Small steel fabricators buy plate parts from cutting services and wait days for them. They need a heavy CNC cutter of their own, with one plasma torch for thin plate and one oxy-fuel torch for thick plate. We would build and sell 60 a year.

The buyer already has a slatted table, up to 2400 mm wide, with its slats 300 mm above the floor. The machine must work over it on an ordinary concrete floor, among iron dust, spatter and heat. Oxygen at 8 bar, fuel gas at 1 bar, air and power come down from overhead lines; hose fittings follow EN 560. One operator runs the machine from a panel that travels with it. Helpers work on the other side, so both sides need an emergency stop to ISO 13850. Cut parts sometimes tip up into the plasma torch's path.

| Need | Target or limit |
|---|---|
| Plate, all of it within reach of either torch | stock size 2000 x 6000 mm, up to 80 mm thick |
| Rapid speed, both directions | 10 m/min |
| Load on each torch lift | 5 kg |
| Positioning error over the plate | ±0.5 mm |
| Floor area swept | 10 x 4.5 m |
| Floor out of level | up to 10 mm |
| Mass, complete | 3000 kg |
| Motion and control supply | 220 V single-phase, 3 kW |
| Plasma supply | 380 V three-phase |
| Push on the top of the operator's panel | 300 N |
| Force at the plasma nozzle before it gives way | 100 N |
| Build cost, with plasma source | €25,000 |

## Design

**What the plate and the bay demand**

The torches must pass over a 6 m plate in a 10 m bay. Moving the plate under a fixed bridge needs at least 12 m, so the bridge moves. An arm from one rail would save a truck, but for the same load, span and section its tip sags 16 times as far as the middle of a supported beam.

The torches hang 140 mm apart. With 2520 mm between the cross limit switches, both reach the same 2380 mm, enough for a 2000 mm plate. Along the rails the switches leave 6380 mm.

The cross stroke of 2560 mm, the 280 mm carriage and two buffers with their posts take 2940 mm. A rail gauge of 3400 mm leaves 3180 mm between the trucks, which also clears the table. Travel of 6500 mm, a 1240 mm truck, buffers and end stops fill an 8 m track.

**A track for a rough floor**

Sixteen metres of profile guide would need machined seats 8 m long and would lie in the spatter. Wheels on 24 kg/m rail serve the cost aim better. The rail stands on 200 x 140 x 16 mm hollow section. Hollow M24 levelling screws, 30 mm long in the 16 mm wall, can stand out 14 mm, and the floor anchors pass through them. Slotted clamps let each rail move 3.75 mm either way.

Each truck has two 90 mm wheels, each with two sealed 6205 bearings. Only the near truck grips its rail, with four side rollers. The far truck floats, because 30 K of warming lengthens the span by 3400 x 12e-6 x 30 = 1.2 mm.

If one drive pushes alone at its limit, the rollers, 1144 mm apart, take 3400 N x 3428 / 1144 = 10.2 kN. They are rated at 19 kN static. Rubber sweepers clear the rail heads.

**Driving both ends**

One motor would be cheaper, but 0.2 mm of play at the rollers becomes 0.2 x 2700 / 1144 = 0.47 mm at the plate's far edge, nearly the whole positioning limit. Each truck therefore has its own drive, and homing on a switch at each truck squares the gantry.

A screw is no answer: at 40 mm diameter and 6.5 m between bearings it would sag about 85 mm. I use module 2 rack with 20-tooth pinions.

A 400 W servo gives 1.27 N m x 30 x 0.9 / 0.02 m = 1700 N at the rack. The gantry weighs about 1.15 t, so 1 m/s² and 2% rolling resistance need about 1.4 kN, or 700 N a side. At 3000 rpm the pinion runs 12.6 m/min.

Springs hold the pinion in mesh where the rail wanders. At twice rated torque the teeth part with 3400 x tan 20° = 1240 N; a spring pair gives 1300 N. The sled can retreat only 1.5 mm, so the teeth stay engaged if the springs yield.

The travel pinion's teeth sit 73 mm below the reducer's face, which would put 3400 N x 73 mm = 248 N m on it. A nose under the sled carries a bearing below the teeth to take most of that. The cross axis needs far less force, but uses the same servo, reducer and sled: one kind of each to stock for all three drives.

**A beam that carries its own equipment**

A cabinet on the floor would need every motor and encoder cable to trail 6.5 m. On the gantry, only the supply lines and the plasma's work lead trail. The beam is therefore 560 mm wide, to seat cabinet, plasma source and cooler, and 200 mm high.

It is a welded S355 box: 20 mm at the front, where the guides need ground seats and thread, and 10 mm at the back, top and bottom. Twenty millimetres all round would add about 330 kg to the machine's 2.8 t and break the mass limit. With I = 116e6 mm⁴, 1000 N of carriage at mid-span bends it 1000 x 3400³ / (48 x 210000 x 116e6) = 0.03 mm.

The carriage runs on two size 25 guides with four blocks. Both seats are ground in one set-up after stress relief, and the lower guide lies on nine datum pins. Peak drive force acts 106 mm above the guides' mean height: 3400 x 106 / 130 / 2 = 1.4 kN up or down on each block, against a static rating of about 36 kN.

**Lifting, finding and losing the plate**

Each lift has 150 mm of stroke. The plasma tip works from 288 to 438 mm above the floor and the flame tip from 269 to 419 mm, so both clear an 80 mm plate whose top is at 380 mm.

A 20 W gear motor turns a Tr12 x 3 screw: 2π x 0.38 N m x 0.3 / 0.003 m = 240 N. A 5 kg torch and about 3 kg of slider, ram and holder need about 80 N. The screw locks itself, so no brake is needed.

The plasma torch sits in a coned collar held by six magnets, with about 200 N by estimate. It tips over a 39 mm radius: 200 x 39 / 143 = 55 N at the nozzle. Two switches then halt the machine. The slower flame torch is clamped rigidly, which saves a second breakaway.

**Gas, cables and stops**

The site's gas hoses meet a brass block with shut-off valves on the near truck. Hoses and cables run through the beam, whose bays between the ribs have hand holes that also air them, then through a chain 100 x 36 mm inside. The water-cooled torch lead lies there as three separate hoses. Power enters on a tray behind the far truck.

Three stop buttons and a bumper on the tray work one two-channel safety relay. It drops the servos, lifts, gas and plasma source, and stays off until reset at the panel. One button is on the panel and one at the power inlet. The inlet's, just over 600 mm above the floor, can be hidden from the front by the beam and plasma source. Helpers there have the third, about 800 mm up on the beam's front face, above the far truck.

The panel stands on a 50 x 4 mm tube. Its 300 N push gives 300 x 605 / 6160 mm³ = 29 MPa at the foot.

**Making sixty a year**

Sixty machines don't repay casting patterns. Trucks, beam and carriage are mostly laser-cut plate or sawn bar, welded. Axle bores and guide seats are finished after welding, when distortion is over. Wheels are turned from C45, hardened and ground. The lifts' blocks and sliders are milled from 6061, which keeps the moving weight down. Cabinets are folded 2 mm sheet. Servos, reducers, rack, guides, rail, chain, torches, CNC and plasma source are bought.

**Putting it up and keeping it running**

Beds and rails are laid, aligned and levelled first, then the racks are screwed on and dowelled. Trucks go on the rails, their drives slide in through the outer side hatches, and the beam is bolted and dowelled on top. Carriage, lifts, torches, cabinets and cables follow. A drive comes out by the same hatch, servo first, with the truck still on its rail.

**Verdicts**

- Plate: met; 2380 x 6380 mm common to both torches, with 37 mm between the raised flame torch's sensor ring and an 80 mm plate.
- Rapid speed: met; 12.6 m/min at rated motor speed, held to 10 m/min by the controller.
- Lift load: met; about 80 N needed, 240 N available.
- Positioning: missed when warm; 30 K lengthens the cross rack by 2000 x 12e-6 x 30 = 0.72 mm over the plate, and the track's three times as much. The controller must correct for temperature; the rest is to be tested.
- Floor area: met; about 8.9 x 4.0 m with tray, bumper and hose loops.
- Floor level: met; 14 mm.
- Mass: met; about 2.8 t.
- Supplies: met; three drives at 2.8 A and the 24 V supply draw about 2.1 kW at rated torque. The source has its own 380 V inlet.
- Panel push: to be tested; the post sees only 29 MPa, but the console's thin folded lips take 300 x 518 / (2 x 207) = 375 N at each front screw.
- Nozzle force: to be tested; 55 N calculated sideways, but 200 N straight up. Unless the buyer means sideways only, the magnets must be weaker.
- Emergency stops: met in number and place, with one at the panel and two on the helpers' side, for front and rear. The circuit is to be tested.
- Gas: fittings met, with EN 560 unions G1/4 right-hand and G3/8 left-hand; valves rated 10 bar. Tightness is to be tested.
- Dust, spatter and heat: not shown; bearings are sealed and rams sleeved, but temperatures over a thick cut must be measured.
- Build cost: not costed; bought parts and labour must be priced first. Wheels on rail, one common drive and welded plate serve it.

The weak spots stay open. The mesh springs have only 5% in hand at peak torque, and when the far truck floats out 1.2 mm its pair falls to 1300 x 7.8 / 9 = 1127 N, too little. They must be fitted at 38 mm, not 40. The flame torch has no breakaway; it needs one if the buyer, still to be asked, sees parts tip up there too. The tray overhangs the track by about 650 mm at the end of travel. It could crush a helper there, so its rear edge carries a pressure-sensitive bumper, 250 mm deep. At 10 m/min the gantry runs on 17 mm in the 0.1 s that I allow for the drives to drop out. It then holds 1150 x 0.167² / 2 = 16 J, which the foam's 150 N takes up in 107 mm. That makes 124 mm of the 150 mm that the bumper gives after it switches. At 12.6 m/min it would be too little, hence the controller's limit. The energy of the servos' rotors, geared 30:1, must still be added, and the stop is to be tested before release.

design.py (build123d, millimetres) builds the pieces and their assembly, and ends with product, the parts list, where each made piece names the folder of its shop programs. Its other words: bodies: what moves as one, the first standing still; joins: how the copies of a body hold; joints: a tree, each at 0 in the pose drawn; stops: copies that meet at the end of a range; loops: pins that close a linkage; couples: gears, screws, belts and cables; springs: their two ends; cables: drawn only; order: each copy with the way it comes from, and how far; show: about six seconds of the product at work; stands: false if it is held, hung or bolted down; mounted: what a wall, door or bench holds; slings: cloth or cord fast to two bodies; yearly: how many are made in a year; spec: the ratings, loads, sizes and flows of such a product; drives: what moves each axis; tools: tool points with their payload. Part 1 of 5:

FILE: design.py
"""Heavy gantry CNC plasma and flame cutter. x runs along the beam, y along the rails."""
import math
from itertools import accumulate, product as combine

from build123d import *


UP, DOWN = Rot(0, 0, 0), Rot(0, 180, 0)
FRONT, RIGHT, BACK, LEFT = (Rot(90, turn, 0) for turn in (0, 90, 180, -90))
ENDS = [UP, Rot(0, 0, 180)]
CUT = Mode.SUBTRACT


def at(x=0, y=0, z=0, way=UP):
    return Pos(x, y, z) * way


def grid(xs, ys):
    return list(combine(xs, ys))


def corners(x, y):
    return grid((-x, x), (-y, y))


def ring(diameter, count, start=0):
    turns = [math.radians(start + 360 * k / count) for k in range(count)]
    return [(diameter / 2 * math.cos(a), diameter / 2 * math.sin(a)) for a in turns]


def on(face, spots):
    return [face * Pos(*spot) for spot in spots]


def each(*levels):
    """Every place of the last level, in every frame of the levels before it."""
    places = [Location()]
    for level in levels:
        places = [a * b for a in places for b in (level if isinstance(level, list) else [level])]
    return places


# Metric fasteners
PITCH = {3: 0.5, 4: 0.7, 5: 0.8, 6: 1, 8: 1.25, 10: 1.5, 12: 1.75, 16: 2, 24: 3}
CLEAR = {3: 3.4, 4: 4.5, 5: 5.5, 6: 6.6, 8: 9, 10: 11, 12: 13.5, 16: 17.5}
CAP_HEAD = {3: (5.5, 2.5), 4: (7, 3), 5: (8.5, 4), 6: (10, 5), 8: (13, 6), 10: (16, 8), 12: (18, 10)}
BUTTON_HEAD = {4: (7.6, 2.2, 2.5), 5: (9.5, 2.75, 3), 6: (10.5, 3.3, 4)}
HEX_HEAD = {10: (16, 6.4), 12: (18, 7.5), 16: (24, 10)}
BEARINGS = {6205: (25, 33.6, 52, 15), 6904: (20, 26, 37, 9), 608: (8, 12.5, 22, 7)}
LEAD_IN, SLIP, PRESS, GLUE_LINE, WELD_PLAY = 0.5, 0.1, 0.02, 0.03, 0.3
EDGE_BREAK, THIN_EDGE_BREAK = 0.4, 0.3

# Rack and pinion
MODULE, PINION_TEETH, PINION_FACE, BACKLASH, REDUCTION = 2, 20, 22, 0.04, 30
TOOTH = math.pi * MODULE
PINION_R = MODULE * PINION_TEETH / 2
RACK, RACK_LINE = 24, 22
LONG_TEETH, SHORT_TEETH, CROSS_TEETH = 286, 207, 230
RACK_PITCH, RACK_SCREW_IN, RACK_DOWEL, TRACK_DOWEL = 125, 9, (8, 32), (8, 24)
LONG_RACK_SCREWS, SHORT_RACK_SCREWS, CROSS_RACK_SCREWS = ([RACK_PITCH * (k + 0.5) for k in range(-pairs, pairs)] for pairs in (7, 5, 6))
LONG_RACK_DOWELS, SHORT_RACK_DOWELS, CROSS_RACK_DOWELS = (-750, 750), (-500, 500), (-660, 660)

# Track: x from the rail's middle, outer side negative; y from the middle of the run
GAUGE = 3400
BED_W, BED_H, BED_WALL, BED_R = 200, 140, 16, 24
MID_BED, END_BED = 5850, 1075
RAIL_H, RAIL_FOOT, RAIL_HEAD, RAIL_WEB, RAIL_TOE = 107, 92, 50, 12, 8  # 24 kg/m rail, machined
RAIL_TOP = BED_H + RAIL_H
LONG_RAIL, SHORT_RAIL = LONG_TEETH * TOOTH, SHORT_TEETH * TOOTH
LONG_RAILS = (-LONG_RAIL, 0, LONG_RAIL)
LAST_JOINT = 1.5 * LONG_RAIL
RAIL_JOINTS = (-LAST_JOINT, -LONG_RAIL / 2, LONG_RAIL / 2, LAST_JOINT)
TRACK_Y = LAST_JOINT - 22 * TOOTH
RACK_Z, FISH_Z, FISH_BOLT = 60, 35, 40
FISHPLATE, STRAP = (140, 22, 12), (50, 92, 6)
CLAMP_X, CLAMP_TOE, CLAMP_HEEL, CLAMP_L, CLAMP_H, CLAMP_RELIEF = 60, 24, 16, 45, 20, (10, 1)
CLAMP_SLOT, CLAMP_WASHER = 19.5, (13, 24, 2.5)  # the rail can be set 3.75 to either side
JOINT_CLAMP, END_CLAMP = 50, 880
MID_CLAMPS = sorted([*LONG_RAILS, *(y + s * JOINT_CLAMP for y in RAIL_JOINTS for s in (-1, 1))])
MID_ANCHORS, END_ANCHORS = (-2500, -1500, -500, 500, 1500, 2500), (250, 1000)
JACK_X, JACK_D, JACK_L, JACK_ACCESS, PLUG_GRIP = 62, 24, 30, 25, 0.3  # beside the rail's foot
TRAVEL = 6500
STOP, STOP_SCREWS, STOP_THREAD = (50, 80, 45), (37, 65), 22
TRAVEL_BUFFER_D, TRAVEL_BUFFER_L, TRAVEL_BUFFER_Z, TRAVEL_BUFFER_STUD = 40, 32, 36, 20
FLAG_W, FLAG_L, FLAG_SCREWS, TRACK_FLAG_H, TRACK_FLAG_X = 30, 80, (-25, 25), 60, 66  # clear of the rail's foot wherever the rail is set

# Truck: from the middle of its lower edge, outer side negative
TRUCK_Z, TRUCK_L, TRUCK_W, TRUCK_H, TRUCK_T = 256, 1240, 220, 249, 12
TRUCK_IN = TRUCK_W - 2 * TRUCK_T
PEDESTAL_L, PEDESTAL_H, SEAT_T = 680, 394, 20
# The dowel holes are reamed through foot and seat together once the gantry is square; here each has its own
BEAM_BOLTS, BEAM_DOWELS, DOWEL_IN = corners(65, 308), grid([0], (-308, 308)), 12
SEAT_WINDOW, FOOT_WINDOW = (160, 240), (120, 240)
COVER_T = 3
END_COVER, END_COVER_Z, END_SCREWS = (188, 226), 124, corners(80, 98)
SIDE_COVER, SIDE_COVER_Z, SIDE_SCREWS = (304, 192), 100, corners(135, 82)
HATCH, HATCH_Z, HATCH_SCREWS = (180, 120), 322, corners(75, 45)
WHEEL_D, WHEEL_W, WHEEL_BORE, WHEEL_EDGE, WHEEL_FILLET = 90, 56, 46, 1.5, 0.8
AXLE_Y, AXLE_D, SPACER = 490, 24.98, (25.4, 32)
AXLE_Z = RAIL_TOP + WHEEL_D / 2 - TRUCK_Z
WHEEL_GAP = WHEEL_W - 2 * BEARINGS[6205][3]
CAP_D, CAP_T, CAP_SCREWS = 58, 5, ring(41, 3, 90)
FLOOR_Y, FLOOR_L, FLOOR_T = 572, 64, 20
ROLLER_D, ROLLER_W = 32, 15  # NATV 12; one drive alone at its torque limit puts 10.2 kN on it
ROLLER_X, ROLLER_DROP, ECCENTRIC = (RAIL_HEAD + ROLLER_D) / 2, 14, 1
BUSH_SEAT, BUSH_FIT, BUSH_HEX, BUSH_COLLAR, ROLLER_WASHER = 22, 21.95, 27, 8, (13, 30, 6)
SENSOR_X, SENSOR_GAP = 70, 2
SWEEPER_W, SWEEPER_T, STRIP_H, STRIP_T, SWEEPER_SCREWS = 124, 6, 22, 3, grid((-42, 42), [0])
TRAY_HEAD_T = 8
STOP_Y, BUFFER_SHIM = (TRAVEL + TRUCK_L) / 2 + TRAY_HEAD_T + TRAVEL_BUFFER_L, TRAY_HEAD_T - COVER_T
TRACK_FLAG_Y = TRAVEL / 2 + FLOOR_Y - 20
DECK_L = (TRUCK_L - PEDESTAL_L) / 2 - TRUCK_T
DECK_Y = (PEDESTAL_L + DECK_L) / 2
INLET, INLET_AT, INLET_PORTS, INLET_SCREWS, INLET_BORE = (35, 104, 35), (-10, 440), (-25, 25), grid([0], (-44, 44)), 20
DECK_WINDOW_AT, DECK_WINDOW = (-60, 440), (24, 16, TRUCK_T, 6)

# Sprung drive: from the pinion's axis on top of the sled, +x toward the rack
DRIVE_X, DRIVE_Z = -(RAIL_WEB / 2 + RACK_LINE + PINION_R), 17
SLED, SLED_T, WING, WING_END, SLED_FLOAT = 90, 20, (-28.5, 23.5), 82, 1.5  # on its back stop the pinion is still in mesh
SHAFT_Y, SHAFT_D, SHAFT_PLAIN, SHAFT_THREAD, RELIEF_D, RELIEF_L = 65, 11.95, 112, 30, 7.8, 3
FORK, FORK_LEG, FORK_T, FORK_Z, FORK_SCREWS = (-45, 40), 15, 25, (-23, 17), (-17, 12)
FORK_GAP, FORK_R, BUSH_D, FORK_BUSH = 27, 3, 16, (12.03, 16.04)  # the bush's bore closes to 12 as it is pressed in
SPRING_D, SPRING_WIRE, SPRING_COILS, SPRING_FITTED, SPRING_FREE = 22, 4, 6, 40, 49  # a pair gives 1300 N; the teeth part with 1240 N at most
SEAT_D, SEAT_SPIGOT, SEAT_BORE, SEAT_RIM = 24, 13.5, 10.5, 3
REDUCER_H, REDUCER_PILOT, REDUCER_SHAFT, MOTOR_H = 95, 60, 20, 110
FLANGE_SCREWS = ring(70, 4, 45)  # 60 mm servo flange and size 80 reducer
HUB_D, HUB_TOP, HUB_SCREW, KEY_W, KEYWAY_TO = 34, -4, -11, 6, 12.8  # DIN 6885 keyway
SERVO_SOCKETS = (62, 95)  # power, encoder
TRAVEL_PINION, CROSS_PINION = 80, 44
HUB_CLAMP = at(11.5, 3.5, 80, BACK)
SHELF_T, SHELF_L, SHELF_WINDOW, SHELF_SCREWS = 12, 320, (98, 92), (-135, 135)
SHELF_Z = DRIVE_Z + FORK_Z[1]
NOSE_D, NOSE_BORE, NOSE_MOUTH, NOSE_FLOOR, NOSE_END = 60, 48, 16, -87, -98  # the mouth stands 2 off the rack's tips
NOSE_FLANGE, NOSE_SPIGOT, NOSE_FIT, NOSE_DRAIN, NOSE_SCREWS = (88, 8), (54, 4), 53.97, 32, [ring(72, 1, turn)[0] for turn in (80, 180, 280)]
PINION_PIN, GUARD_T = (REDUCER_SHAFT, 40), 25

# Beam: from the middle of its underside
BEAM_Z = TRUCK_Z + PEDESTAL_H + 2 * SEAT_T
BEAM_W, BEAM_H, BEAM_T, FACE_T, END_T = 560, 200, 10, 20, 20
BEAM_L = GAUGE + TRUCK_W - 2 * END_T
BEAM_TOP = BEAM_Z + BEAM_H
BEAM_IN, BEAM_MID = BEAM_W - FACE_T - BEAM_T, (FACE_T - BEAM_T) / 2
RIB_T, RIBS = 8, [480 * k for k in range(-3, 4)]
RIB_WINDOW, HAND_HOLE, HAND_HOLES = (170, 120, RIB_T, 25), (200, 100, BEAM_T, 25), grid([x + 240 for x in RIBS[:-1]], [-32])
TOW_EYES = grid((-1560, 1560), [0])
WINDOW_Y, WINDOW_Z, WINDOW = 110, 92, (132, 58, END_T, 12)
GUIDE_L, GUIDE_Z, GUIDE_PITCH, GUIDE_H = 2980, (44, 170), 60, 40  # ISO 12090 size 25 profile rail
GUIDE_SCREWS, GUIDE_RAIL_H, GUIDE_SUNK, GUIDE_CAP = [GUIDE_PITCH * (k + 0.5) for k in range(-25, 25)], 22, 9, (11, 2.5)
GUIDE_W, GUIDE_SEAT_W, GUIDE_SEAT, GUIDE_PIN, GUIDE_PIN_OUT = 23, 25, 0.5, (6, 16), 3
GUIDE_PINS = grid([6 * GUIDE_PITCH * k for k in range(-4, 5)], [GUIDE_Z[0] - (GUIDE_W + GUIDE_PIN[0]) / 2])  # the lower rail lies on them; the upper is set from it
CROSS, CROSS_DRIVE_Y, CROSS_DRIVE_Z = 2560, -255, 940
CROSS_RACK_Y = CROSS_DRIVE_Y + PINION_R + RACK_LINE
CROSS_RACKS = (-CROSS_TEETH * TOOTH / 2, CROSS_TEETH * TOOTH / 2)
CROSS_FLAG_H, CROSS_SENSOR, CROSS_OVERRUN = 15, (105, -170), 20  # the overrun lies between limit switch and buffer
CROSS_FLAGS = [s * ((CROSS + FLAG_L) / 2 + CROSS_SENSOR[0] - CROSS_OVERRUN) for s in (-1, 1)]
BUFFER_POST, BUFFER_SCREWS, BUFFER_Z, BUFFER_OUT, BUFFER_L = (30, 70, 60), grid([0], (-22, 22)), 107, 47, 20
FRONT_STOP_AT, FRONT_STOP_SCREWS, FRONT_STOP_WINDOW = (GAUGE / 2, BUFFER_Z), grid((-43, 43), [0]), (24, 16, FACE_T, 6)  # for helpers in front of the far truck

# Carriage
BLOCK_SEAT_W, BLOCK_SEAT = 50, 1
CARRIAGE_X, CARRIAGE_Y, CARRIAGE_Z = -40 * TOOTH, -BEAM_W / 2 + GUIDE_SEAT - GUIDE_H + BLOCK_SEAT, 700
CARRIAGE_W, CARRIAGE_H, CARRIAGE_T = 280, 448, 16
BUFFER_X = (CROSS + CARRIAGE_W + BUFFER_POST[0]) / 2 + BUFFER_L
GUIDE_BLOCKS, BLOCK_SCREWS = grid((-65, 65), [BEAM_Z + z - CARRIAGE_Z for z in GUIDE_Z]), corners(17.5, 17.5)
BLOCK_THREAD, BLOCK_SUNK = 8, 6.5
BLOCK_SEATS = (GUIDE_BLOCKS[0][1] - 1, GUIDE_BLOCKS[1][1])  # the lower seat's shoulder rests on its blocks
HOOD_D, CHEEK_T, LID_T, HOOD_BACK_T = 165, 10, 6, 2
HOOD_Y, HOOD_Z, LID_Z = CARRIAGE_Y + HOOD_D / 2, CROSS_DRIVE_Z + FORK_Z[1], CARRIAGE_Z + CARRIAGE_H
HOOD_H, CHEEK_X, CHEEK_SCREW = LID_Z - HOOD_Z, (CARRIAGE_W - CHEEK_T) / 2, 55
SLOT_Z, SLOT, LID_WINDOW_AT, LID_WINDOW = 400, (60, 24, CARRIAGE_T, 10), (95, 50), (50, 40, LID_T, 10)
JUNCTION_AT, DETECTOR_AT, JUNCTION_SCREWS = (102, -15), (-102, -15), grid([0], (-52, 52))

# Gas: oxygen first, then fuel, each with a manifold of its own
MANIFOLD, MANIFOLDS_AT, VALVES, MANIFOLD_SCREWS, GALLERY_Z = (96, 36, 25), grid((48, 4), [-38]), (-33, 17), [(-8, -12), (38, 12)], 10
PORT, PORT_DEPTH, GALLERY, VALVE_BORE, GAS_BORE = 10, 10, 83, 13, 5  # M10 x 1 gas ports
OXYGEN, FUEL = GASES = (13.16, 17), (16.66, 19)  # EN 560 unions, G1/4 right-hand and G3/8 left-hand: thread, nut across flats
UNION_PITCH, UNION_L, HOSE_D, HOSE_END = 1.337, 9, 13, 23  # ISO 3821 hose, 6.3 bore
NIPPLE_L, VALVE_L, ARRESTER_L = 17, 48, 46
SEALING_RING = (10.2, 14, 1)

# Lifter: from the middle of its lower rear edge
LIFTER_X, LIFTER_Z, LIFTER_W, LIFTER_D, LIFTER_H, LIFTER_T = 70, 765, 90, 88, 300, 10
LIFT_DOWN, LIFT_UP, LEAD = 120, 30, 3
BLOCK_T, BLOCK_R, SLIDER_H, PAD_T, LIFTER_COVER_T = 16, 3, 57, 10, 1.5
SLIDER_X, SLIDER_Y = (-40, 40), (-85, -13)
SLIDER_Z = BLOCK_T + PAD_T + LIFT_DOWN
HEAD_Z = SLIDER_Z + SLIDER_H + LIFT_UP + PAD_T
SCREW_Y, RAM_Y, ROD_D, ROD_SEAT, BALL_BUSH_D, NUT_D = -30, -68, 12, 10, 21, 16
RODS, NUT_SCREWS, LIFT_SENSOR = grid((-25, 25), [SCREW_Y]), grid([0], (-12.5, 12.5)), (32, -58)
LIFTER_EDGE = (-37, 37)
LIFTER_MOUNTS = grid(LIFTER_EDGE, (45, 280))
BLOCK_LEVELS = (BLOCK_T / 2, HEAD_Z + BLOCK_T / 2)
FRAME_SCREWS = grid(LIFTER_EDGE, (*BLOCK_LEVELS, LIFTER_H - LIFTER_T / 2))
LIFTER_COVER_X = (-22, 22)
LIFT_MOTOR_SCREWS = ring(31, 4, 45)
COUPLING_Z, COUPLING_D, COUPLING_L, COUPLING_SCREWS = 261, 20, 26, ((3.5, 6), (2.5, 20))
RAM_D, RAM_FIT, RAM_L, RAM_SEAT, RAM_THREAD = 25, 24.97, 360, 30, 16
RAM_PIN, RAM_PIN_X, RAM_BUSH_SEAT, RAM_BUSH_D, RAM_BUSH_OUT = (3, 16), 8.5, 30, 34, 44
RAM_Z = SLIDER_Z + RAM_SEAT - RAM_L
BELLOWS_D, BELLOWS_FOLDS, BELLOWS_WALL, BELLOWS_CUFF = (36, 54), 14, 0.8, 10  # inside and outside

# Torch holder: from its underside, on the ram's axis
BODY_W, BODY_Y, BODY_H, BODY_R, HEEL_H, HEEL_Y = 50, (-34, 44), 66, 4, 40, 24
RECESS_RIM, RECESS_FOOT, RECESS_DEPTH, RECESS_R = 7, 18, 5, 6
SOCKET_D, SOCKET_L, SOCKET_PINCHES, PINCH_SUNK, SLIT, SLIT_SAW = 40, 70, grid([-23], (96, 122)), 7, 2, 100
SLIT_END = (-(SLIT_SAW + RAM_D / 2) / 2, SOCKET_PINCHES[0][1])  # the middle of the slit's run-out
HOLDER_Z, HOLDER_H, ARM_RISE = RAM_Z - BODY_H, BODY_H + SOCKET_L, 16

# Torch arms: each swivels on a dowel to set its torch square, and two screws lock it
ARM_Z, ARM_W, ARM_T, ARM_R, ARM_REACH = HOLDER_Z + ARM_RISE, 40, 20, 4, 75
ARM_SCREWS, ARM_GRIP, ARM_THREAD, ARM_PIN = grid((-11, 11), [0]), 34, 13, (6, 16)
BARREL_CLAMP, LUG_W, LUG_L, LUG_FILLET, LUG_PINCHES = (48, 50), 28, 40, 11, grid([-ARM_REACH - 30], (12, 38))
TORCH_D, PLASMA_TIP, FLAME_TIP, SHIELD_Z, BRACKET_Z = 32, -123, -142, -42, -41  # heights from the arm's underside
# Breakaway: six magnets pull with 200 N on a flange of 39 radius, which tips at 55 N on the nozzle
HOLDER, HOLDER_BORE, HOLDER_CONE = 80, 44, 2
COLLAR_RIM, COLLAR_HUB, COLLAR_SCREWS = (78, 6), (48, 24), [at(z=15, way=BACK) * Rot(0, turn, 0) for turn in (-50, 50)]
MAGNET, MAGNETS, CRASH_SENSORS, CRASH_GAP = (12, 5), [spot for k, spot in enumerate(ring(63, 8)) if k % 4], ring(63, 2), 1
SHIELD_RIM, SHIELD_HUB, SHIELD_SCREW = (72, 4), (46, 28), 16
TOUCH_LEAD, TOUCH_HOLE, TOUCH_GROMMET = ring(58, 1, 45)[0], 5, (3, 8, 1.5)  # the touch-off lead's way through the shield
BRACKET_X, BRACKET_W, BRACKET_T, BRACKET_R, IGNITER_X, IGNITER_D, PROBE_X, PROBE_D = (-42, 100), 48, 12, 6, 82, 18, -28, 8
IGNITER_TOP, PROBE_SLEEVE = 40, (14, -10, 30)  # the sleeve's diameter, foot and top
TORCH_INLETS, TORCH_TOP = ring(30, 3, 90), 320  # cutting oxygen, preheat oxygen, fuel

# Drag chain, self-supporting
CHAIN_PITCH, CHAIN_H, CHAIN_W, CHAIN_Y, CHAIN_X = 62, 44, 113, -84, -255
CHAIN_WALL, CHAIN_PIN, CHAIN_ROOM, CHAIN_FLOOR = 3, 16, (100, 36), 4
CHAIN_LINKS, CHAIN_LOWER, CHAIN_BEND, CHAIN_SAG, CHAIN_STOPS = 31, 14, 45, 0.3, (-0.5, 46)
CHAIN_RISE = LID_Z + LID_T - BEAM_TOP
CHAIN_SCREWS = grid([50], (-25, 25))
CHAIN_LANES = dict(power=(12, -43), pilot=(8, -32), air=(10, -22), oxygen=(HOSE_D, -6.5), fuel=(HOSE_D, 10.5),
                   control=(13, 27.5), motor=(7, 38.5), encoder=(6, 46))  # diameter, place
CHAIN_DIVIDERS, DIVIDER_T = (-15, 2, 19), 2


def chain_headings(rolled=0):
    """Each link's heading once the bend has rolled on by so many links; the upper run leans so that it reaches the moving end."""
    last = 0
    for _ in range(10):
        headings = [max(last - CHAIN_SAG * (CHAIN_LINKS - k), 180 - CHAIN_BEND * max(k + rolled - CHAIN_LOWER, 0)) for k in range(1, CHAIN_LINKS + 1)]
        last += math.degrees(CHAIN_RISE / CHAIN_PITCH - sum(math.sin(math.radians(a)) for a in headings)) / (CHAIN_LOWER + rolled)
    return headings


def chain_pivots(rolled=0):
    return list(accumulate((Vector(CHAIN_PITCH, 0, 0).rotate(Axis.Y, -a) for a in chain_headings(rolled)), initial=Vector(CHAIN_X, CHAIN_Y, BEAM_TOP + CHAIN_H / 2)))


CHAIN_HEADINGS, CHAIN_PIVOTS = chain_headings(), chain_pivots()
CHAIN_OUTLET = CHAIN_X + 165

# Console: from the top of its post
POST_Y, POST_D, POST_WALL, CONSOLE_Z, POST_T = -565, 50, 4, 600, 8
POST_L = CONSOLE_Z - TRUCK_Z - TRUCK_H - 2 * POST_T
POST_FLANGE, POST_SCREWS = (130, 76), corners(52, 24)
CONSOLE_W, CONSOLE_H, CONSOLE_BACK, SKIN_T, LIP = 310, 518, 55, 2, 25
BROW, KNEE, NOSE = (-35, CONSOLE_H), (-63, 117), (-185, 48)
CONSOLE_SCREW_X, CONSOLE_FLOOR_Y, CONSOLE_BACK_Z = 140, (-160, 10), (50, 260, 470)
FACE_TILT = math.degrees(math.atan2(BROW[1] - KNEE[1], BROW[0] - KNEE[0]))
DESK_TILT = math.degrees(math.atan2(KNEE[1] - NOSE[1], KNEE[0] - NOSE[0]))
CNC_AT, DESK_AT = at(0, *KNEE, Rot(FACE_TILT, 0, 0)) * Pos(0, 200), at(0, *NOSE, Rot(DESK_TILT, 0, 0)) * Pos(0, 70)
CNC, CNC_BODY, CNC_SCREWS, CNC_BUTTONS = (280, 356, 6), (236, 312, 50), corners(130, 166), grid((-6, 22, 62), [-143])
SCREEN, SCREEN_Y = (196, 160), 52
DESK_PLATE, SELECTORS, STOP_BUTTON, TOGGLES = (272, 104, 1), grid((-85, 0), [20]), (85, 20), grid((-85, 0), [-28])

# Cabinet: from the middle of its lower front edge
CABINET_W, CABINET_D, CABINET_H = 730, 250, 530
CABINET_X, CABINET_Y = (CABINET_W - GAUGE - TRUCK_W) / 2, 65
CABINET_SCREWS, CABINET_OUTLET, OUTLET = grid((-290, 290), (70, 180)), (170, 165), (200, 50)
BACK_SCREWS = grid((-350, 350), (-220, 0, 220))
FAN_Y, FAN_Z, FAN_SCREWS = 180, 470, corners(35.75, 35.75)  # 80 mm fan
PANEL, PANEL_T, PANEL_Y, PANEL_SCREW, ANGLE_L, ANGLE_LEG = (660, 460), 4, 22, (316, 200), 440, 60
SERVO_DRIVES, DRIVE_SCREWS = grid((-240, -170, -100), [125]), grid([0], (-86, 86))
BOARD, BOARD_AT, BOARD_SCREWS, STANDOFF = (110, 90, 1.6), (60, 130), corners(49, 39), 12
DRIVE_SOCKETS = (-55, -20, 15, 50)  # motor, encoder, mains, pulses
BOARD_PLUGS = [(-35, -35), (8, -35), (8, 35)]  # supply, inputs, outputs
FILTER_AT, FILTER_SCREWS = (230, 110), grid([0], (-52, 52))
DUCT_Y, DIN_Y, ROW_SCREWS = -15, -120, (-285, 70, 285)
DIN_PLACES = dict(breaker=275, contactor=230, backup=181, supply=120, safety=68, arc=10, flame=-78, terminals=-187, fuses=-274)
EARTH_AT, FRAME_EARTH = (260, -205), (-220, 150)
GROMMET = (220, 70, 4)
DRIVE_LEADS = [[(7, x, 12), (6, x + 12, 12)] for x in (75, 5, -65)]  # diameter and place in the grommet: motor, encoder
CONTROL_LEADS = [(d, 75 - 13 * k, -8) for k, d in enumerate((13, 6, 8, 11, 8, 4, 4, 4, 4, 5))]
MAINS_LEAD, EARTH_LEAD = (11, -60, -8), (6, -80, -8)

# Plasma source, cooler and tray
SOURCE, SOURCE_AT, SOURCE_SCREWS, EYE_X = (600, 290, 665), (1458, 125), grid((-385, 322), (-110, 70)), 115
EYE_BOLTS = [(-EYE_X, 0)]
COOLER, COOLER_AT, COOLER_SCREWS = (348, 200, 347), (334, 80), corners(188, 70)
TOP_OUTLETS, TOP_OUTLET = [(CHAIN_OUTLET, CHAIN_Y), (850, 110)], (120, 120, BEAM_T, 15)  # to chain and source
TRAY_X, TRAY_Z, TRAY_L, TRAY_T = (-95, 365), (50, 240), 770, 3
TRAY_RIB, TRAY_RIBS = (5, 20), (85, 125)
BUMPER, BUMPER_SCREWS, BUMPER_PLATE_T = (440, 160, 250), corners(180, 50), 4  # it gives 150 after switching; the gantry needs 124 from 10 m/min
MAINS_AT, MAINS_SCREWS = (240, 200), corners(70, 110)
STAND_W, STAND_L, STAND_H = 170, 260, 190  # isolator and stop button stand over 600 above the floor (IEC 60204-1, ISO 13850)
GLANDS = dict(source=(21, -60, -70), air=(10, -50, -30), work=(14, -22, -70), mains=(11, 10, -70), stop=(8, 36, -70), earth=(6, 60, -70), coil=(6, -15, -25),
              front=(8, 60, -35), bumper=(6, 62, 80))  # diameter, place
CUTOFF_AT, CUTOFF_SCREWS, CUTOFF_GLANDS = (10, 480), corners(55, 100), dict(feed=(21, 35, 50), source=(21, 35, -50), coil=(6, -35, -50))


# Features, used inside BuildPart. A place's z axis points out of the face that it lies on.
def block(xs, ys, zs, mode=Mode.ADD, r=0):
    pad(at(sum(xs) / 2, sum(ys) / 2, zs[0]), xs[1] - xs[0], ys[1] - ys[0], zs[1] - zs[0], r, mode)


def pad(places, width, length, height, r=0, mode=Mode.ADD):
    with BuildSketch(*map(Plane, each(places))) as outline:
        RectangleRounded(width, length, r) if r else Rectangle(width, length)
    extrude(outline.sketch, height, mode=mode)


def window(places, width, length, depth, r=0):
    pad(places, width, length, -depth, r, CUT)


def prism(place, points, height, mode=Mode.ADD):
    with BuildSketch(Plane(place)) as outline:
        Polygon(*points, align=None)
    extrude(outline.sketch, height, dir=Plane(place).z_dir, mode=mode)


def boss(places, diameter, height, mode=Mode.ADD):
    with Locations(*each(places)):
        Cylinder(diameter / 2, height, align=(Align.CENTER, Align.CENTER, Align.MIN), mode=mode)


def hexagon(place, across, height, mode=Mode.ADD):
    prism(place, ring(across / math.cos(math.pi / 6), 6), height, mode)


def turned(profile, places=UP, mode=Mode.ADD):
    """Revolves (radius, height) points about each place's z axis."""
    for place in each(places):
        with BuildSketch(Plane(place * FRONT)) as section:
            Polygon(*profile, align=None)
        revolve(section.sketch, Axis(place.position, Plane(place).z_dir), mode=mode)


def sleeve(inside, outside, low, high, edge=LEAD_IN):
    """A bar or tube with every edge chamfered."""
    r, big = inside / 2, outside / 2
    core = [(r + edge, high), (r, high - edge), (r, low + edge), (r + edge, low)] if inside else [(0, high), (0, low)]
    turned([(big - edge, low), (big, low + edge), (big, high - edge), (big - edge, high), *core])


def hole(places, diameter, depth):
    boss(each(places, at(z=-depth)), diameter, depth, CUT)


def lead_in(places, diameter, edge=LEAD_IN):
    turned([(0, 0), (diameter / 2 + edge, 0), (diameter / 2, -edge), (0, -edge)], places, CUT)


def seat(places, diameter, depth):
    hole(places, diameter, depth)
    lead_in(places, diameter)


def drilled(places, diameter, depth):
    """A blind hole that ends in the drill's point."""
    turned([(0, 0), (diameter / 2, 0), (diameter / 2, -depth), (0, -depth - 0.3 * diameter)], places, CUT)


def tapped(places, size, depth):
    """A blind thread, drilled three pitches deeper."""
    drilled(places, size - PITCH[size], depth + 3 * PITCH[size])
    hole(places, size, depth)


def counterbored(places, size, depth, sunk):
    hole(places, CLEAR[size], depth)
    hole(places, CAP_HEAD[size][0] + 1, sunk)


def countersunk(places, size, depth):
    hole(places, CLEAR[size], depth)
    lead_in(places, CLEAR[size], 1.12 * size - CLEAR[size] / 2)


def folded(place, line, thickness, length):
    """Sheet that lies left of a line, bent at its corners to an inner radius of one thickness."""
    points = [Vector(*p) for p in line]
    ways = [(b - a).normalized() for a, b in zip(points, points[1:])]
    lefts = [Vector(-w.Y, w.X) for w in ways]
    others = [p + (a + b) * (thickness / (1 + a.dot(b))) for p, a, b in zip(points, lefts[:1] + lefts, lefts + lefts[-1:])]
    with BuildSketch(Plane(place)) as section:
        Polygon(*points, *others[::-1], align=None)
        for k in range(1, len(points) - 1):
            inner, outer = (others[k], points[k]) if ways[k - 1].cross(ways[k]).Z > 0 else (points[k], others[k])
            fillet(section.vertices().sort_by_distance(inner)[0], thickness)
            fillet(section.vertices().sort_by_distance(outer)[0], 2 * thickness)
    extrude(section.sketch, length, dir=Plane(place).z_dir)


def break_edges(faces, size):
    """Chamfers the outline and the windows of each face; a size of 0 leaves the blank as it is cut."""
    if size:
        chamfer(Compound([wire for face in faces for wire in face.wires() if len(wire.edges()) > 1]).edges(), size)


def plate(width, length, thickness, screws=(), size=6, r=0, edge=0):
    """A flat plate with clearance holes."""
    with BuildPart() as part:
        pad(UP, width, length, thickness, r)
        break_edges(part.faces().group_by(Axis.Z)[-1], edge)
        if screws:
            hole(on(at(z=thickness), screws), CLEAR[size], thickness)
    return part.part


# Track
def bed(start, length, clamps, anchors, flags=(), edge=0):
    with BuildPart() as part:
        with BuildSketch(Plane(at(0, start, BED_H / 2, BACK))):
            RectangleRounded(BED_W, BED_H, BED_R)
            RectangleRounded(BED_W - 2 * BED_WALL, BED_H - 2 * BED_WALL, BED_R - BED_WALL, mode=CUT)
        extrude(amount=length)
        break_edges(part.faces().group_by(Axis.Y)[-1], edge)
        hole(on(at(z=BED_H), grid((-CLAMP_X, CLAMP_X), clamps)), 12, BED_WALL)
        hole(on(at(z=BED_H), grid((-JACK_X, JACK_X), anchors)), JACK_ACCESS, BED_WALL)  # way in for levelling screws and floor anchors
        hole(on(DOWN, grid((-JACK_X, JACK_X), anchors)), JACK_D, BED_WALL)
        if flags:
            hole(on(at(z=BED_H), grid((-TRACK_FLAG_X, TRACK_FLAG_X), flags)), 6, BED_WALL)
    return part.part


def make_middle_bed():
    return bed(-MID_BED / 2, MID_BED, MID_CLAMPS, MID_ANCHORS)


def make_end_bed(edge=EDGE_BREAK):
    return bed(0, END_BED, [LAST_JOINT + END_CLAMP - MID_BED / 2], END_ANCHORS, [TRACK_FLAG_Y - MID_BED / 2 + y for y in FLAG_SCREWS], edge)


def make_levelling_screw():  # the floor anchor passes through it
    with BuildPart() as part:
        sleeve(CLEAR[12], JACK_D, 0, JACK_L, 1)
        hexagon(at(z=JACK_L, way=DOWN), 14, 12, CUT)
    return part.part


def make_bed_plug():
    with BuildPart() as part:
        r = JACK_ACCESS / 2
        turned([(0, 1), (r + 1.5, 1), (r + 1.5, 0), (r + PLUG_GRIP, 0), (r + PLUG_GRIP, -7), (r - 1, -10), (r - 3, -10), (r - 3, -2), (0, -2)])
    return part.part


def make_splice_strap():
    return plate(*STRAP)


def make_fishplate():
    with BuildPart() as part:
        pad(UP, *FISHPLATE)
        hole(on(DOWN, grid((-FISH_BOLT, FISH_BOLT), [0])), 10, FISHPLATE[2])
    return part.part


def make_rail_clamp():
    with BuildPart() as part:
        block((-CLAMP_TOE, CLAMP_HEEL), (-CLAMP_L / 2, CLAMP_L / 2), (0, CLAMP_H))
        block((-CLAMP_TOE, RAIL_FOOT / 2 - CLAMP_X), (-CLAMP_L / 2, CLAMP_L / 2), (0, RAIL_TOE), CUT)
        block((-CLAMP_TOE, CLAMP_RELIEF[0]), (-CLAMP_L / 2, CLAMP_L / 2), (0, CLAMP_RELIEF[1]), CUT)  # it bears on toe and heel only
        with BuildSketch():
            SlotOverall(CLAMP_SLOT, CLEAR[12])
        extrude(amount=CLAMP_H, mode=CUT)
    return part.part


def make_end_stop():
    with BuildPart() as part:
        pad(at(y=STOP[1] / 2), *STOP)
        hole(on(DOWN, grid([0], STOP_SCREWS)), CLEAR[12], STOP[2])
        tapped(at(z=TRAVEL_BUFFER_Z, way=FRONT), 8, TRAVEL_BUFFER_STUD + 2)
    return part.part


def make_travel_buffer():
    r = TRAVEL_BUFFER_D / 2
    with BuildPart() as part:
        turned([(0, 0), (r, 0), (r, 3), (r - 2, TRAVEL_BUFFER_L - 4), (r - 6, TRAVEL_BUFFER_L), (0, TRAVEL_BUFFER_L)])
        boss(DOWN, 8, TRAVEL_BUFFER_STUD)
    return part.part


def make_buffer_shim():  # an end cover is thinner than the tray's head; with this both trucks meet their buffers at once
    return tube(CLEAR[8], TRAVEL_BUFFER_D, BUFFER_SHIM)


def make_track_flag():
    with BuildPart() as part:
        pad(UP, FLAG_W, FLAG_L, TRACK_FLAG_H)
        countersunk(on(at(z=TRACK_FLAG_H), grid([0], FLAG_SCREWS)), 6, TRACK_FLAG_H)
    return part.part


def rail(start, length, rack_screws, rack_dowels, fish_bolts, stop_screws=()):
    rack_seat = at(RAIL_WEB / 2, start + length / 2, RACK_Z, RIGHT)
    half = [(RAIL_FOOT / 2, 0), (RAIL_FOOT / 2, RAIL_TOE), (34, RAIL_TOE), (10, 17), (RAIL_WEB / 2, 22), (RAIL_WEB / 2, 75),
            (RAIL_HEAD / 2, 83), (RAIL_HEAD / 2, RAIL_H - 2), (RAIL_HEAD / 2 - 2, RAIL_H)]
    with BuildPart() as part:
        prism(at(y=start, way=BACK), half + [(-x, z) for x, z in half[::-1]], length)
        hole(on(rack_seat, grid(rack_screws, [0])), CLEAR[6], RAIL_WEB)
        hole(on(rack_seat, grid(rack_dowels, [0])), TRACK_DOWEL[0], RAIL_WEB)  # reamed with the rack, once its joints are spaced
        hole(on(at(RAIL_WEB / 2, way=RIGHT), grid(fish_bolts, [FISH_Z])), CLEAR[10], RAIL_WEB)
        if stop_screws:
            tapped(stop_screws, 12, STOP_THREAD)
    return part.part


def make_long_rail():
    return rail(-LONG_RAIL / 2, LONG_RAIL, LONG_RACK_SCREWS, LONG_RACK_DOWELS, (FISH_BOLT - LONG_RAIL / 2, LONG_RAIL / 2 - FISH_BOLT))


def stop_holes():
    return on(at(0, STOP_Y - LAST_JOINT, RAIL_H), grid([0], STOP_SCREWS))


def make_short_rail():
    return rail(0, SHORT_RAIL, SHORT_RACK_SCREWS, SHORT_RACK_DOWELS, [FISH_BOLT], stop_holes())


def rack(teeth, dowels, from_behind=(), from_above=()):
    """Module 2, 20 degrees, along y with its teeth toward -x; both ends lie in the middle of a gap."""
    half, flank = teeth * TOOTH / 2, math.tan(math.radians(20))
    root, tip = 1.25 * MODULE - RACK_LINE, -MODULE - RACK_LINE
    foot, land = TOOTH / 4 + 1.25 * MODULE * flank, TOOTH / 4 - MODULE * flank
    edge = [(x, (k + 0.5) * TOOTH - half + y) for k in range(teeth) for x, y in ((root, -foot), (tip, -land), (tip, land), (root, foot))]
    with BuildPart() as part:
        prism(at(z=-RACK / 2), [(0, 0.1 - half), (root, 0.1 - half), *edge, (root, half - 0.1), (0, half - 0.1)], RACK)
        if from_behind:
            hole(on(RIGHT, grid(from_behind, [0])), 6, 15)
            hole(on(RIGHT, grid(dowels, [0])), TRACK_DOWEL[0], TRACK_DOWEL[1] - RAIL_WEB + 2)
        if from_above:
            counterbored(on(at(-RACK_SCREW_IN, 0, RACK / 2), grid([0], from_above)), 6, RACK, 8)
            hole(on(at(-RACK_SCREW_IN, 0, RACK / 2), grid([0], dowels)), RACK_DOWEL[0], RACK)
    return part.part


def track_racks():
    """Each length of a run: its middle, teeth, dowels and screws."""
    return [*((y, LONG_TEETH, LONG_RACK_DOWELS, LONG_RACK_SCREWS) for y in LONG_RAILS),
            *((s * (LAST_JOINT + SHORT_RAIL / 2), SHORT_TEETH, SHORT_RACK_DOWELS, SHORT_RACK_SCREWS) for s in (-1, 1))]


def make_track_rack():
    return Compound([at(y=y) * rack(*length).solid() for y, *length in track_racks()])


def make_cross_rack():  # two lengths
    return Compound([at(y=y) * rack(CROSS_TEETH, CROSS_RACK_DOWELS, from_above=CROSS_RACK_SCREWS).solid() for y in CROSS_RACKS])


# Trucks
def truck_side(hatch, edge):
    half = [(TRUCK_L / 2, 0), (TRUCK_L / 2, TRUCK_H), (PEDESTAL_L / 2, TRUCK_H), (PEDESTAL_L / 2, PEDESTAL_H)]
    axles = on(at(z=TRUCK_T), grid((-AXLE_Y, AXLE_Y), [AXLE_Z]))
    with BuildPart() as part:
        with BuildSketch():
            Polygon(*half, *[(-x, y) for x, y in half[::-1]], align=None)
        extrude(amount=TRUCK_T)
        if hatch:
            block((-115, 115), (-20, 170), (0, TRUCK_T), CUT, 15)  # the drive comes out here, servo first
        break_edges(part.faces().group_by(Axis.Z)[-1], edge)
        seat(axles, BEARINGS[6205][0], TRUCK_T)
        hole(each(axles, on(UP, CAP_SCREWS)), 5, TRUCK_T)
        if hatch:
            hole(on(at(0, SIDE_COVER_Z, TRUCK_T), SIDE_SCREWS), 6, TRUCK_T)
        else:
            hole(on(DOWN, grid(SHELF_SCREWS, [SHELF_Z + SHELF_T / 2])), CLEAR[6], TRUCK_T)  # their screws place the drive shelf for welding
    return part.part


def make_outer_side(edge=EDGE_BREAK):
    return truck_side(True, edge)


def make_inner_side(edge=EDGE_BREAK):
    return truck_side(False, edge)


def make_truck_end():
    with BuildPart() as part:
        pad(at(y=TRUCK_H / 2), TRUCK_IN, TRUCK_H, TRUCK_T)
        block((-66, 66), (-20, STRIP_H), (0, TRUCK_T), CUT, 3)  # for the sweeper; the bridge above it takes the buffer's blow
        block((-66, 66), (60, 210), (0, TRUCK_T), CUT, 12)  # reaches wheel and rollers
        hole(on(at(0, END_COVER_Z, TRUCK_T), END_SCREWS), 6, TRUCK_T)
    return part.part


def make_deck_plate():
    return plate(TRUCK_IN, DECK_L, TRUCK_T)


def make_console_deck():
    with BuildPart() as part:
        pad(UP, TRUCK_IN, DECK_L, TRUCK_T)
        hole(at(0, POST_Y + DECK_Y, TRUCK_T), POST_D - 2 * POST_WALL, TRUCK_T)
        hole(on(at(0, POST_Y + DECK_Y, TRUCK_T), POST_SCREWS), 8, TRUCK_T)
    return part.part


def make_inlet_deck():
    with BuildPart() as part:
        pad(UP, TRUCK_IN, DECK_L, TRUCK_T)
        hole(on(at(INLET_AT[0], INLET_AT[1] - DECK_Y, TRUCK_T), INLET_SCREWS), 5, TRUCK_T)
        window(at(0, -DECK_Y, TRUCK_T) * Pos(*DECK_WINDOW_AT), *DECK_WINDOW)
    return part.part


def make_partition():
    with BuildPart() as part:
        pad(at(y=PEDESTAL_H / 2), TRUCK_IN, PEDESTAL_H, TRUCK_T)
        window(at(0, HATCH_Z, TRUCK_T), 120, 80, TRUCK_T, 12)
        hole(at(0, 160, TRUCK_T), 70, TRUCK_T)  # cable way
        hole(on(at(0, HATCH_Z, TRUCK_T), HATCH_SCREWS), 6, TRUCK_T)
    return part.part


def make_beam_seat():
    with BuildPart() as part:
        pad(UP, TRUCK_W, PEDESTAL_L, SEAT_T)
        window(DOWN, *SEAT_WINDOW, SEAT_T, 20)
        hole(on(DOWN, BEAM_BOLTS), 16, SEAT_T)
        drilled(on(at(z=SEAT_T), BEAM_DOWELS), 12, DOWEL_IN + 1)
        lead_in(on(at(z=SEAT_T), BEAM_DOWELS), 12)
    return part.part


def make_drive_shelf():
    with BuildPart() as part:
        pad(UP, TRUCK_IN, SHELF_L, SHELF_T)
        window(at(-TRUCK_IN / 2, 0, SHELF_T), 2 * SHELF_WINDOW[0], SHELF_WINDOW[1], SHELF_T, 8)
        hole(on(at(DRIVE_X, 0, SHELF_T), grid(FORK_SCREWS, (-SHAFT_Y, SHAFT_Y))), CLEAR[8], SHELF_T)
        tapped(on(at(TRUCK_IN / 2, 0, SHELF_T / 2, RIGHT), grid(SHELF_SCREWS, [0])), 6, 10)
    return part.part


def make_roller_floor():
    with BuildPart() as part:
        pad(UP, TRUCK_IN, FLOOR_L, FLOOR_T)
        seat(on(DOWN, grid((-ROLLER_X, ROLLER_X), [0])), BUSH_SEAT, FLOOR_T)
        hole(at(SENSOR_X, 0, FLOOR_T), 12, FLOOR_T)  # M12 x 1 for a limit switch
        tapped(each(ENDS, on(at(0, FLOOR_L / 2, FLOOR_T / 2, BACK), SWEEPER_SCREWS)), 6, 13)
    return part.part


def make_end_cover():
    return plate(*END_COVER, COVER_T, END_SCREWS, r=4)


def make_side_cover(edge=EDGE_BREAK):
    return plate(*SIDE_COVER, COVER_T, SIDE_SCREWS, r=4, edge=edge)


def make_hatch_cover():
    return plate(*HATCH, COVER_T, HATCH_SCREWS, r=4)


def make_wheel():
    _, _, outside, width = BEARINGS[6205]
    with BuildPart() as part:
        sleeve(0, WHEEL_D, -WHEEL_W / 2, WHEEL_W / 2, WHEEL_EDGE)
        Hole(WHEEL_BORE / 2)
        seat([at(z=WHEEL_W / 2), at(z=-WHEEL_W / 2, way=DOWN)], outside - PRESS, width)  # N7, for 6205
        floors = part.edges().filter_by(GeomType.CIRCLE).filter_by_position(Axis.Z, -WHEEL_GAP / 2 - 1, WHEEL_GAP / 2 + 1)
        fillet(floors.sort_by(SortBy.RADIUS)[-2:], WHEEL_FILLET)
    return part.part


def make_axle():
    with BuildPart() as part:
        Cylinder(AXLE_D / 2, TRUCK_W - 2 * WELD_PLAY)
        chamfer(part.edges().filter_by(GeomType.CIRCLE), 1)
    return part.part


def spacer(length):
    with BuildPart() as part:
        sleeve(*SPACER, 0, length)
    return part.part


def make_wheel_spacer():
    return spacer((TRUCK_IN - WHEEL_W) / 2 - WELD_PLAY)


def make_bearing_spacer():
    return spacer(WHEEL_GAP)


def make_axle_cap():
    with BuildPart() as part:
        boss(UP, CAP_D, CAP_T)
        hole(on(at(z=CAP_T), CAP_SCREWS), CLEAR[5], CAP_T)
    return part.part


def roller_bush(offset):
    """The spigot turns in the truck's floor, by the hexagon; the nose bears on the roller's inner ring."""
    with BuildPart() as part:
        sleeve(0, BUSH_FIT, -ROLLER_DROP, FLOOR_T - 2)
        hexagon(at(z=-BUSH_COLLAR), BUSH_HEX, BUSH_COLLAR)
        seat(at(0, offset, -ROLLER_DROP, DOWN), 12 + SLIP, ROLLER_DROP + FLOOR_T)
    return part.part


def make_roller_bush():
    return roller_bush(0)


def make_eccentric_bush():
    return roller_bush(ECCENTRIC)


def make_sweeper():
    rail_top = RAIL_TOP - TRUCK_Z - FLOOR_T / 2
    with BuildPart() as part:
        block((-SWEEPER_W / 2, SWEEPER_W / 2), (rail_top - 8, STRIP_H / 2), (0, SWEEPER_T))
        block((-RAIL_HEAD / 2, RAIL_HEAD / 2), (rail_top - 8, rail_top), (0, SWEEPER_T), CUT)
        hole(on(DOWN, SWEEPER_SCREWS), CLEAR[6], SWEEPER_T)
    return part.part


def make_sweeper_strip():
    return plate(SWEEPER_W, STRIP_H, STRIP_T, SWEEPER_SCREWS, r=2)


# Sprung drive, the same on both trucks and the carriage
def make_sled():
    with BuildPart() as part:
        with BuildSketch() as outline:
            Rectangle(SLED, SLED)
            with Locations((sum(WING) / 2, 0)):
                Rectangle(WING[1] - WING[0], 2 * WING_END)
            fillet(outline.vertices(), 4)
        extrude(amount=-SLED_T)
        seat(UP, REDUCER_PILOT, 4)
        seat(at(z=-SLED_T, way=DOWN), NOSE_SPIGOT[0], SLED_T)
        counterbored(on(at(z=-SLED_T, way=DOWN), FLANGE_SCREWS), 6, SLED_T, 7)
        seat([at(WING[1], y, -SLED_T / 2, RIGHT) for y in (-SHAFT_Y, SHAFT_Y)], 12, WING[1] - WING[0])
        hole(each(ENDS, at(0, WING_END, -SLED_T / 2, BACK)), 6, WING_END - SHAFT_Y)
        hole(on(UP, NOSE_SCREWS), 6, SLED_T)
    return part.part


def make_pinion_nose():
    """Shrouds a travel pinion, and holds the bearing under its teeth that takes three quarters of their load."""
    body, flange, spigot = NOSE_D / 2, NOSE_FLANGE[0] / 2, NOSE_FIT / 2
    under, top = -SLED_T - NOSE_FLANGE[1], NOSE_SPIGOT[1] - SLED_T
    _, _, outside, width = BEARINGS[6904]
    with BuildPart() as part:
        turned([(0, NOSE_END), (body, NOSE_END), (body, under), (flange, under), (flange, -SLED_T), (spigot, -SLED_T),
                (spigot, top - LEAD_IN), (spigot - LEAD_IN, top), (0, top)])
        seat(at(z=top), NOSE_BORE, top - NOSE_FLOOR)
        seat(at(z=NOSE_FLOOR), outside - PRESS, width)  # N7, for 6904
        hole(UP, NOSE_DRAIN, -NOSE_END)
        hole(on(UP, NOSE_SCREWS), CLEAR[6], -under)
        block((NOSE_MOUTH, flange), (-flange, flange), (NOSE_FLOOR, 0), CUT)
    return part.part


def make_pinion_guard():  # round the cross pinion
    with BuildPart() as part:
        with BuildSketch() as outline:
            with Locations(((NOSE_MOUTH - SLED / 2) / 2, 0)):
                Rectangle(NOSE_MOUTH + SLED / 2, SLED)
            Circle(NOSE_BORE / 2, mode=CUT)
            fillet(outline.vertices(), 1.5)
        extrude(amount=-GUARD_T)
        countersunk(each(on(at(z=-GUARD_T), NOSE_SCREWS), DOWN), 6, GUARD_T)
    return part.part


def make_shaft_fork():
    with BuildPart() as part:
        block(FORK, (-FORK_T / 2, FORK_T / 2), FORK_Z)
        window(at(sum(FORK) / 2, -FORK_T / 2, FORK_Z[0], FRONT), FORK[1] - FORK[0] - 2 * FORK_LEG, 2 * FORK_GAP, FORK_T, FORK_R)
        seat([at(FORK[0], 0, -SLED_T / 2, LEFT), at(FORK[1], 0, -SLED_T / 2, RIGHT)], BUSH_D, FORK_LEG)
        hole(on(at(z=FORK_Z[1]), grid(FORK_SCREWS, [0])), 8, FORK_Z[1])
    return part.part


def make_fork_bush():
    with BuildPart() as part:
        sleeve(*FORK_BUSH, 0, FORK_LEG)
    return part.part


def make_sled_shaft():
    with BuildPart() as part:
        sleeve(0, SHAFT_D, 0, SHAFT_PLAIN)
        boss(at(z=SHAFT_PLAIN), RELIEF_D, RELIEF_L)  # thread relief
        end = SHAFT_PLAIN + SHAFT_THREAD
        turned([(0, SHAFT_PLAIN + RELIEF_L), (5, SHAFT_PLAIN + RELIEF_L), (5, end - 1), (4, end), (0, end)])
    return part.part


def make_mesh_spring():
    with BuildPart() as part:
        boss(UP, SPRING_D, SPRING_FITTED)
        Hole(SPRING_D / 2 - SPRING_WIRE)
    return part.part


def make_spring_seat():
    with BuildPart() as part:
        boss(DOWN, SEAT_D, SEAT_RIM)
        sleeve(0, SEAT_SPIGOT, -SEAT_RIM, SEAT_RIM)
        Hole(SEAT_BORE / 2)
    return part.part

def pinion(length):
    """Involute teeth at the foot of a keyed hub; one tooth points along +x."""
    base, root, tip = PINION_R * math.cos(math.radians(20)), PINION_R - 1.25 * MODULE, PINION_R + MODULE

    def involute(r):
        angle = math.acos(min(base / r, 1))
        return math.tan(angle) - angle

    def flank(tooth, side, r):
        angle = 2 * math.pi * tooth / PINION_TEETH + side * ((TOOTH / 2 - BACKLASH) / (2 * PINION_R) + involute(PINION_R) - involute(r))
        return r * math.cos(angle), r * math.sin(angle)

    radii = [base + (tip - base) * (k / 5) ** 2 for k in range(6)]
    with BuildPart() as part:
        with BuildSketch(Plane.XY.offset(-length)):
            with BuildLine():
                for k in range(PINION_TEETH):
                    for side in (-1, 1):
                        Line(flank(k, side, root), flank(k, side, base))
                        Spline(*[flank(k, side, r) for r in radii])
                    ThreePointArc(*[flank(k, side, tip) for side in (-1, 0, 1)])
                    ThreePointArc(flank(k, 1, root), flank(k + 0.5, 0, root), flank(k + 1, -1, root))
            make_face()
        extrude(amount=PINION_FACE, dir=(0, 0, 1))
        sleeve(0, HUB_D, -length + 1, 0)
        seat(UP, REDUCER_SHAFT, length)
        block((0, KEYWAY_TO), (-KEY_W / 2, KEY_W / 2), (-length, 0), CUT)
        hole(at(-HUB_D / 2, 0, HUB_SCREW, LEFT), 6, HUB_D / 2)
    return part.part


def make_travel_pinion():
    return pinion(TRAVEL_PINION)


def make_cross_pinion():
    return pinion(CROSS_PINION)


def make_key():
    with BuildPart() as part:
        block((6.5, 12.5), (-KEY_W / 2, KEY_W / 2), (-36, -8))
    return part.part


def make_reducer_case():
    with BuildPart() as part:
        sleeve(0, 80, 0, 68, 1)
        boss(DOWN, REDUCER_PILOT - 0.03, 3)
        pad(at(z=68), 62, 62, REDUCER_H - 68, 4)
        turned([(0, -3), (12.55, -3), (12.55, 12), (31, 12), (31, 60), (17, 60), (17, REDUCER_H - 4), (25, REDUCER_H - 4), (25, REDUCER_H), (0, REDUCER_H)], mode=CUT)
        boss(HUB_CLAMP, 10, 30, CUT)  # reaches the hub's clamping screw
        hole(on(DOWN, FLANGE_SCREWS), 6, 11)
        hole(on(at(z=REDUCER_H), FLANGE_SCREWS), 5, 11)
    return part.part


def make_reducer_output():  # planet carrier and shaft
    with BuildPart() as part:
        turned([(0, -40), (9.5, -40), (REDUCER_SHAFT / 2, -39.5), (REDUCER_SHAFT / 2, HUB_TOP), (12.5, HUB_TOP), (12.5, 12.05), (30, 12.05), (30, 40), (0, 40)])
        add(make_key(), mode=CUT)
    return part.part


def make_reducer_input():  # sun gear and clamping hub
    with BuildPart() as part:
        turned([(0, 40.05), (6, 40.05), (6, 61), (16.95, 61), (16.95, 88), (7, 88), (7, 64), (0, 64)])
        block((0, 17), (-0.75, 0.75), (66, 88), CUT)
        boss(HUB_CLAMP, 7.5, 14, CUT)
        hole(HUB_CLAMP, CLEAR[4], 3.5)
        hole(HUB_CLAMP, 4, 20)
    return part.part


def make_servo_stator():
    with BuildPart() as part:
        pad(at(z=8), 60, 60, MOTOR_H - 8)
        chamfer(part.edges().filter_by(Axis.Z), 18)
        pad(UP, 60, 60, 8, 3)
        boss(DOWN, 49.97, 3)
        pad([at(30, 0, z, RIGHT) for z in SERVO_SOCKETS], 22, 18, 12, 2)
        turned([(0, -3), (7.05, -3), (7.05, 14), (15, 14), (15, 72), (5.05, 72), (5.05, 96), (0, 96)], mode=CUT)
        hole(on(DOWN, FLANGE_SCREWS), CLEAR[5], 8)
    return part.part


def make_servo_rotor():
    with BuildPart() as part:
        turned([(0, -30), (7, -30), (7, 14.05), (14.5, 14.05), (14.5, 71.95), (5, 71.95), (5, 95), (0, 95)])
    return part.part


# Beam
def make_beam_face():
    with BuildPart() as part:
        pad(at(y=BEAM_H / 2), BEAM_L, BEAM_H, FACE_T)
        window(on(at(z=FACE_T), grid([0], GUIDE_Z)), BEAM_L, GUIDE_SEAT_W, GUIDE_SEAT)  # ground in the welded, stress-relieved beam
        hole(on(at(z=FACE_T), grid(GUIDE_SCREWS, GUIDE_Z)), 6, FACE_T)
        hole(on(at(z=FACE_T), GUIDE_PINS), GUIDE_PIN[0] - PRESS, FACE_T)
        hole(each(on(at(z=FACE_T), grid((-BUFFER_X, BUFFER_X), [BUFFER_Z])), on(UP, BUFFER_SCREWS)), 8, FACE_T)
        window(at(*FRONT_STOP_AT, FACE_T), *FRONT_STOP_WINDOW)  # cable way
        tapped(on(at(*FRONT_STOP_AT, FACE_T), FRONT_STOP_SCREWS), 4, 10)
    return part.part


def make_beam_back(edge=EDGE_BREAK):
    with BuildPart() as part:
        pad(UP, BEAM_L, BEAM_H, BEAM_T)
        window(on(DOWN, HAND_HOLES), *HAND_HOLE)  # they reach the hoses, and air each bay
        break_edges(part.faces().group_by(Axis.Z)[0], edge)
        hole(on(DOWN, TOW_EYES), 12, BEAM_T)
    return part.part


def make_beam_bottom():
    with BuildPart() as part:
        pad(at(y=BEAM_MID), BEAM_L, BEAM_IN, BEAM_T)
        window(on(DOWN, grid((-GAUGE / 2, GAUGE / 2), [0])), *FOOT_WINDOW, BEAM_T, 20)
    return part.part
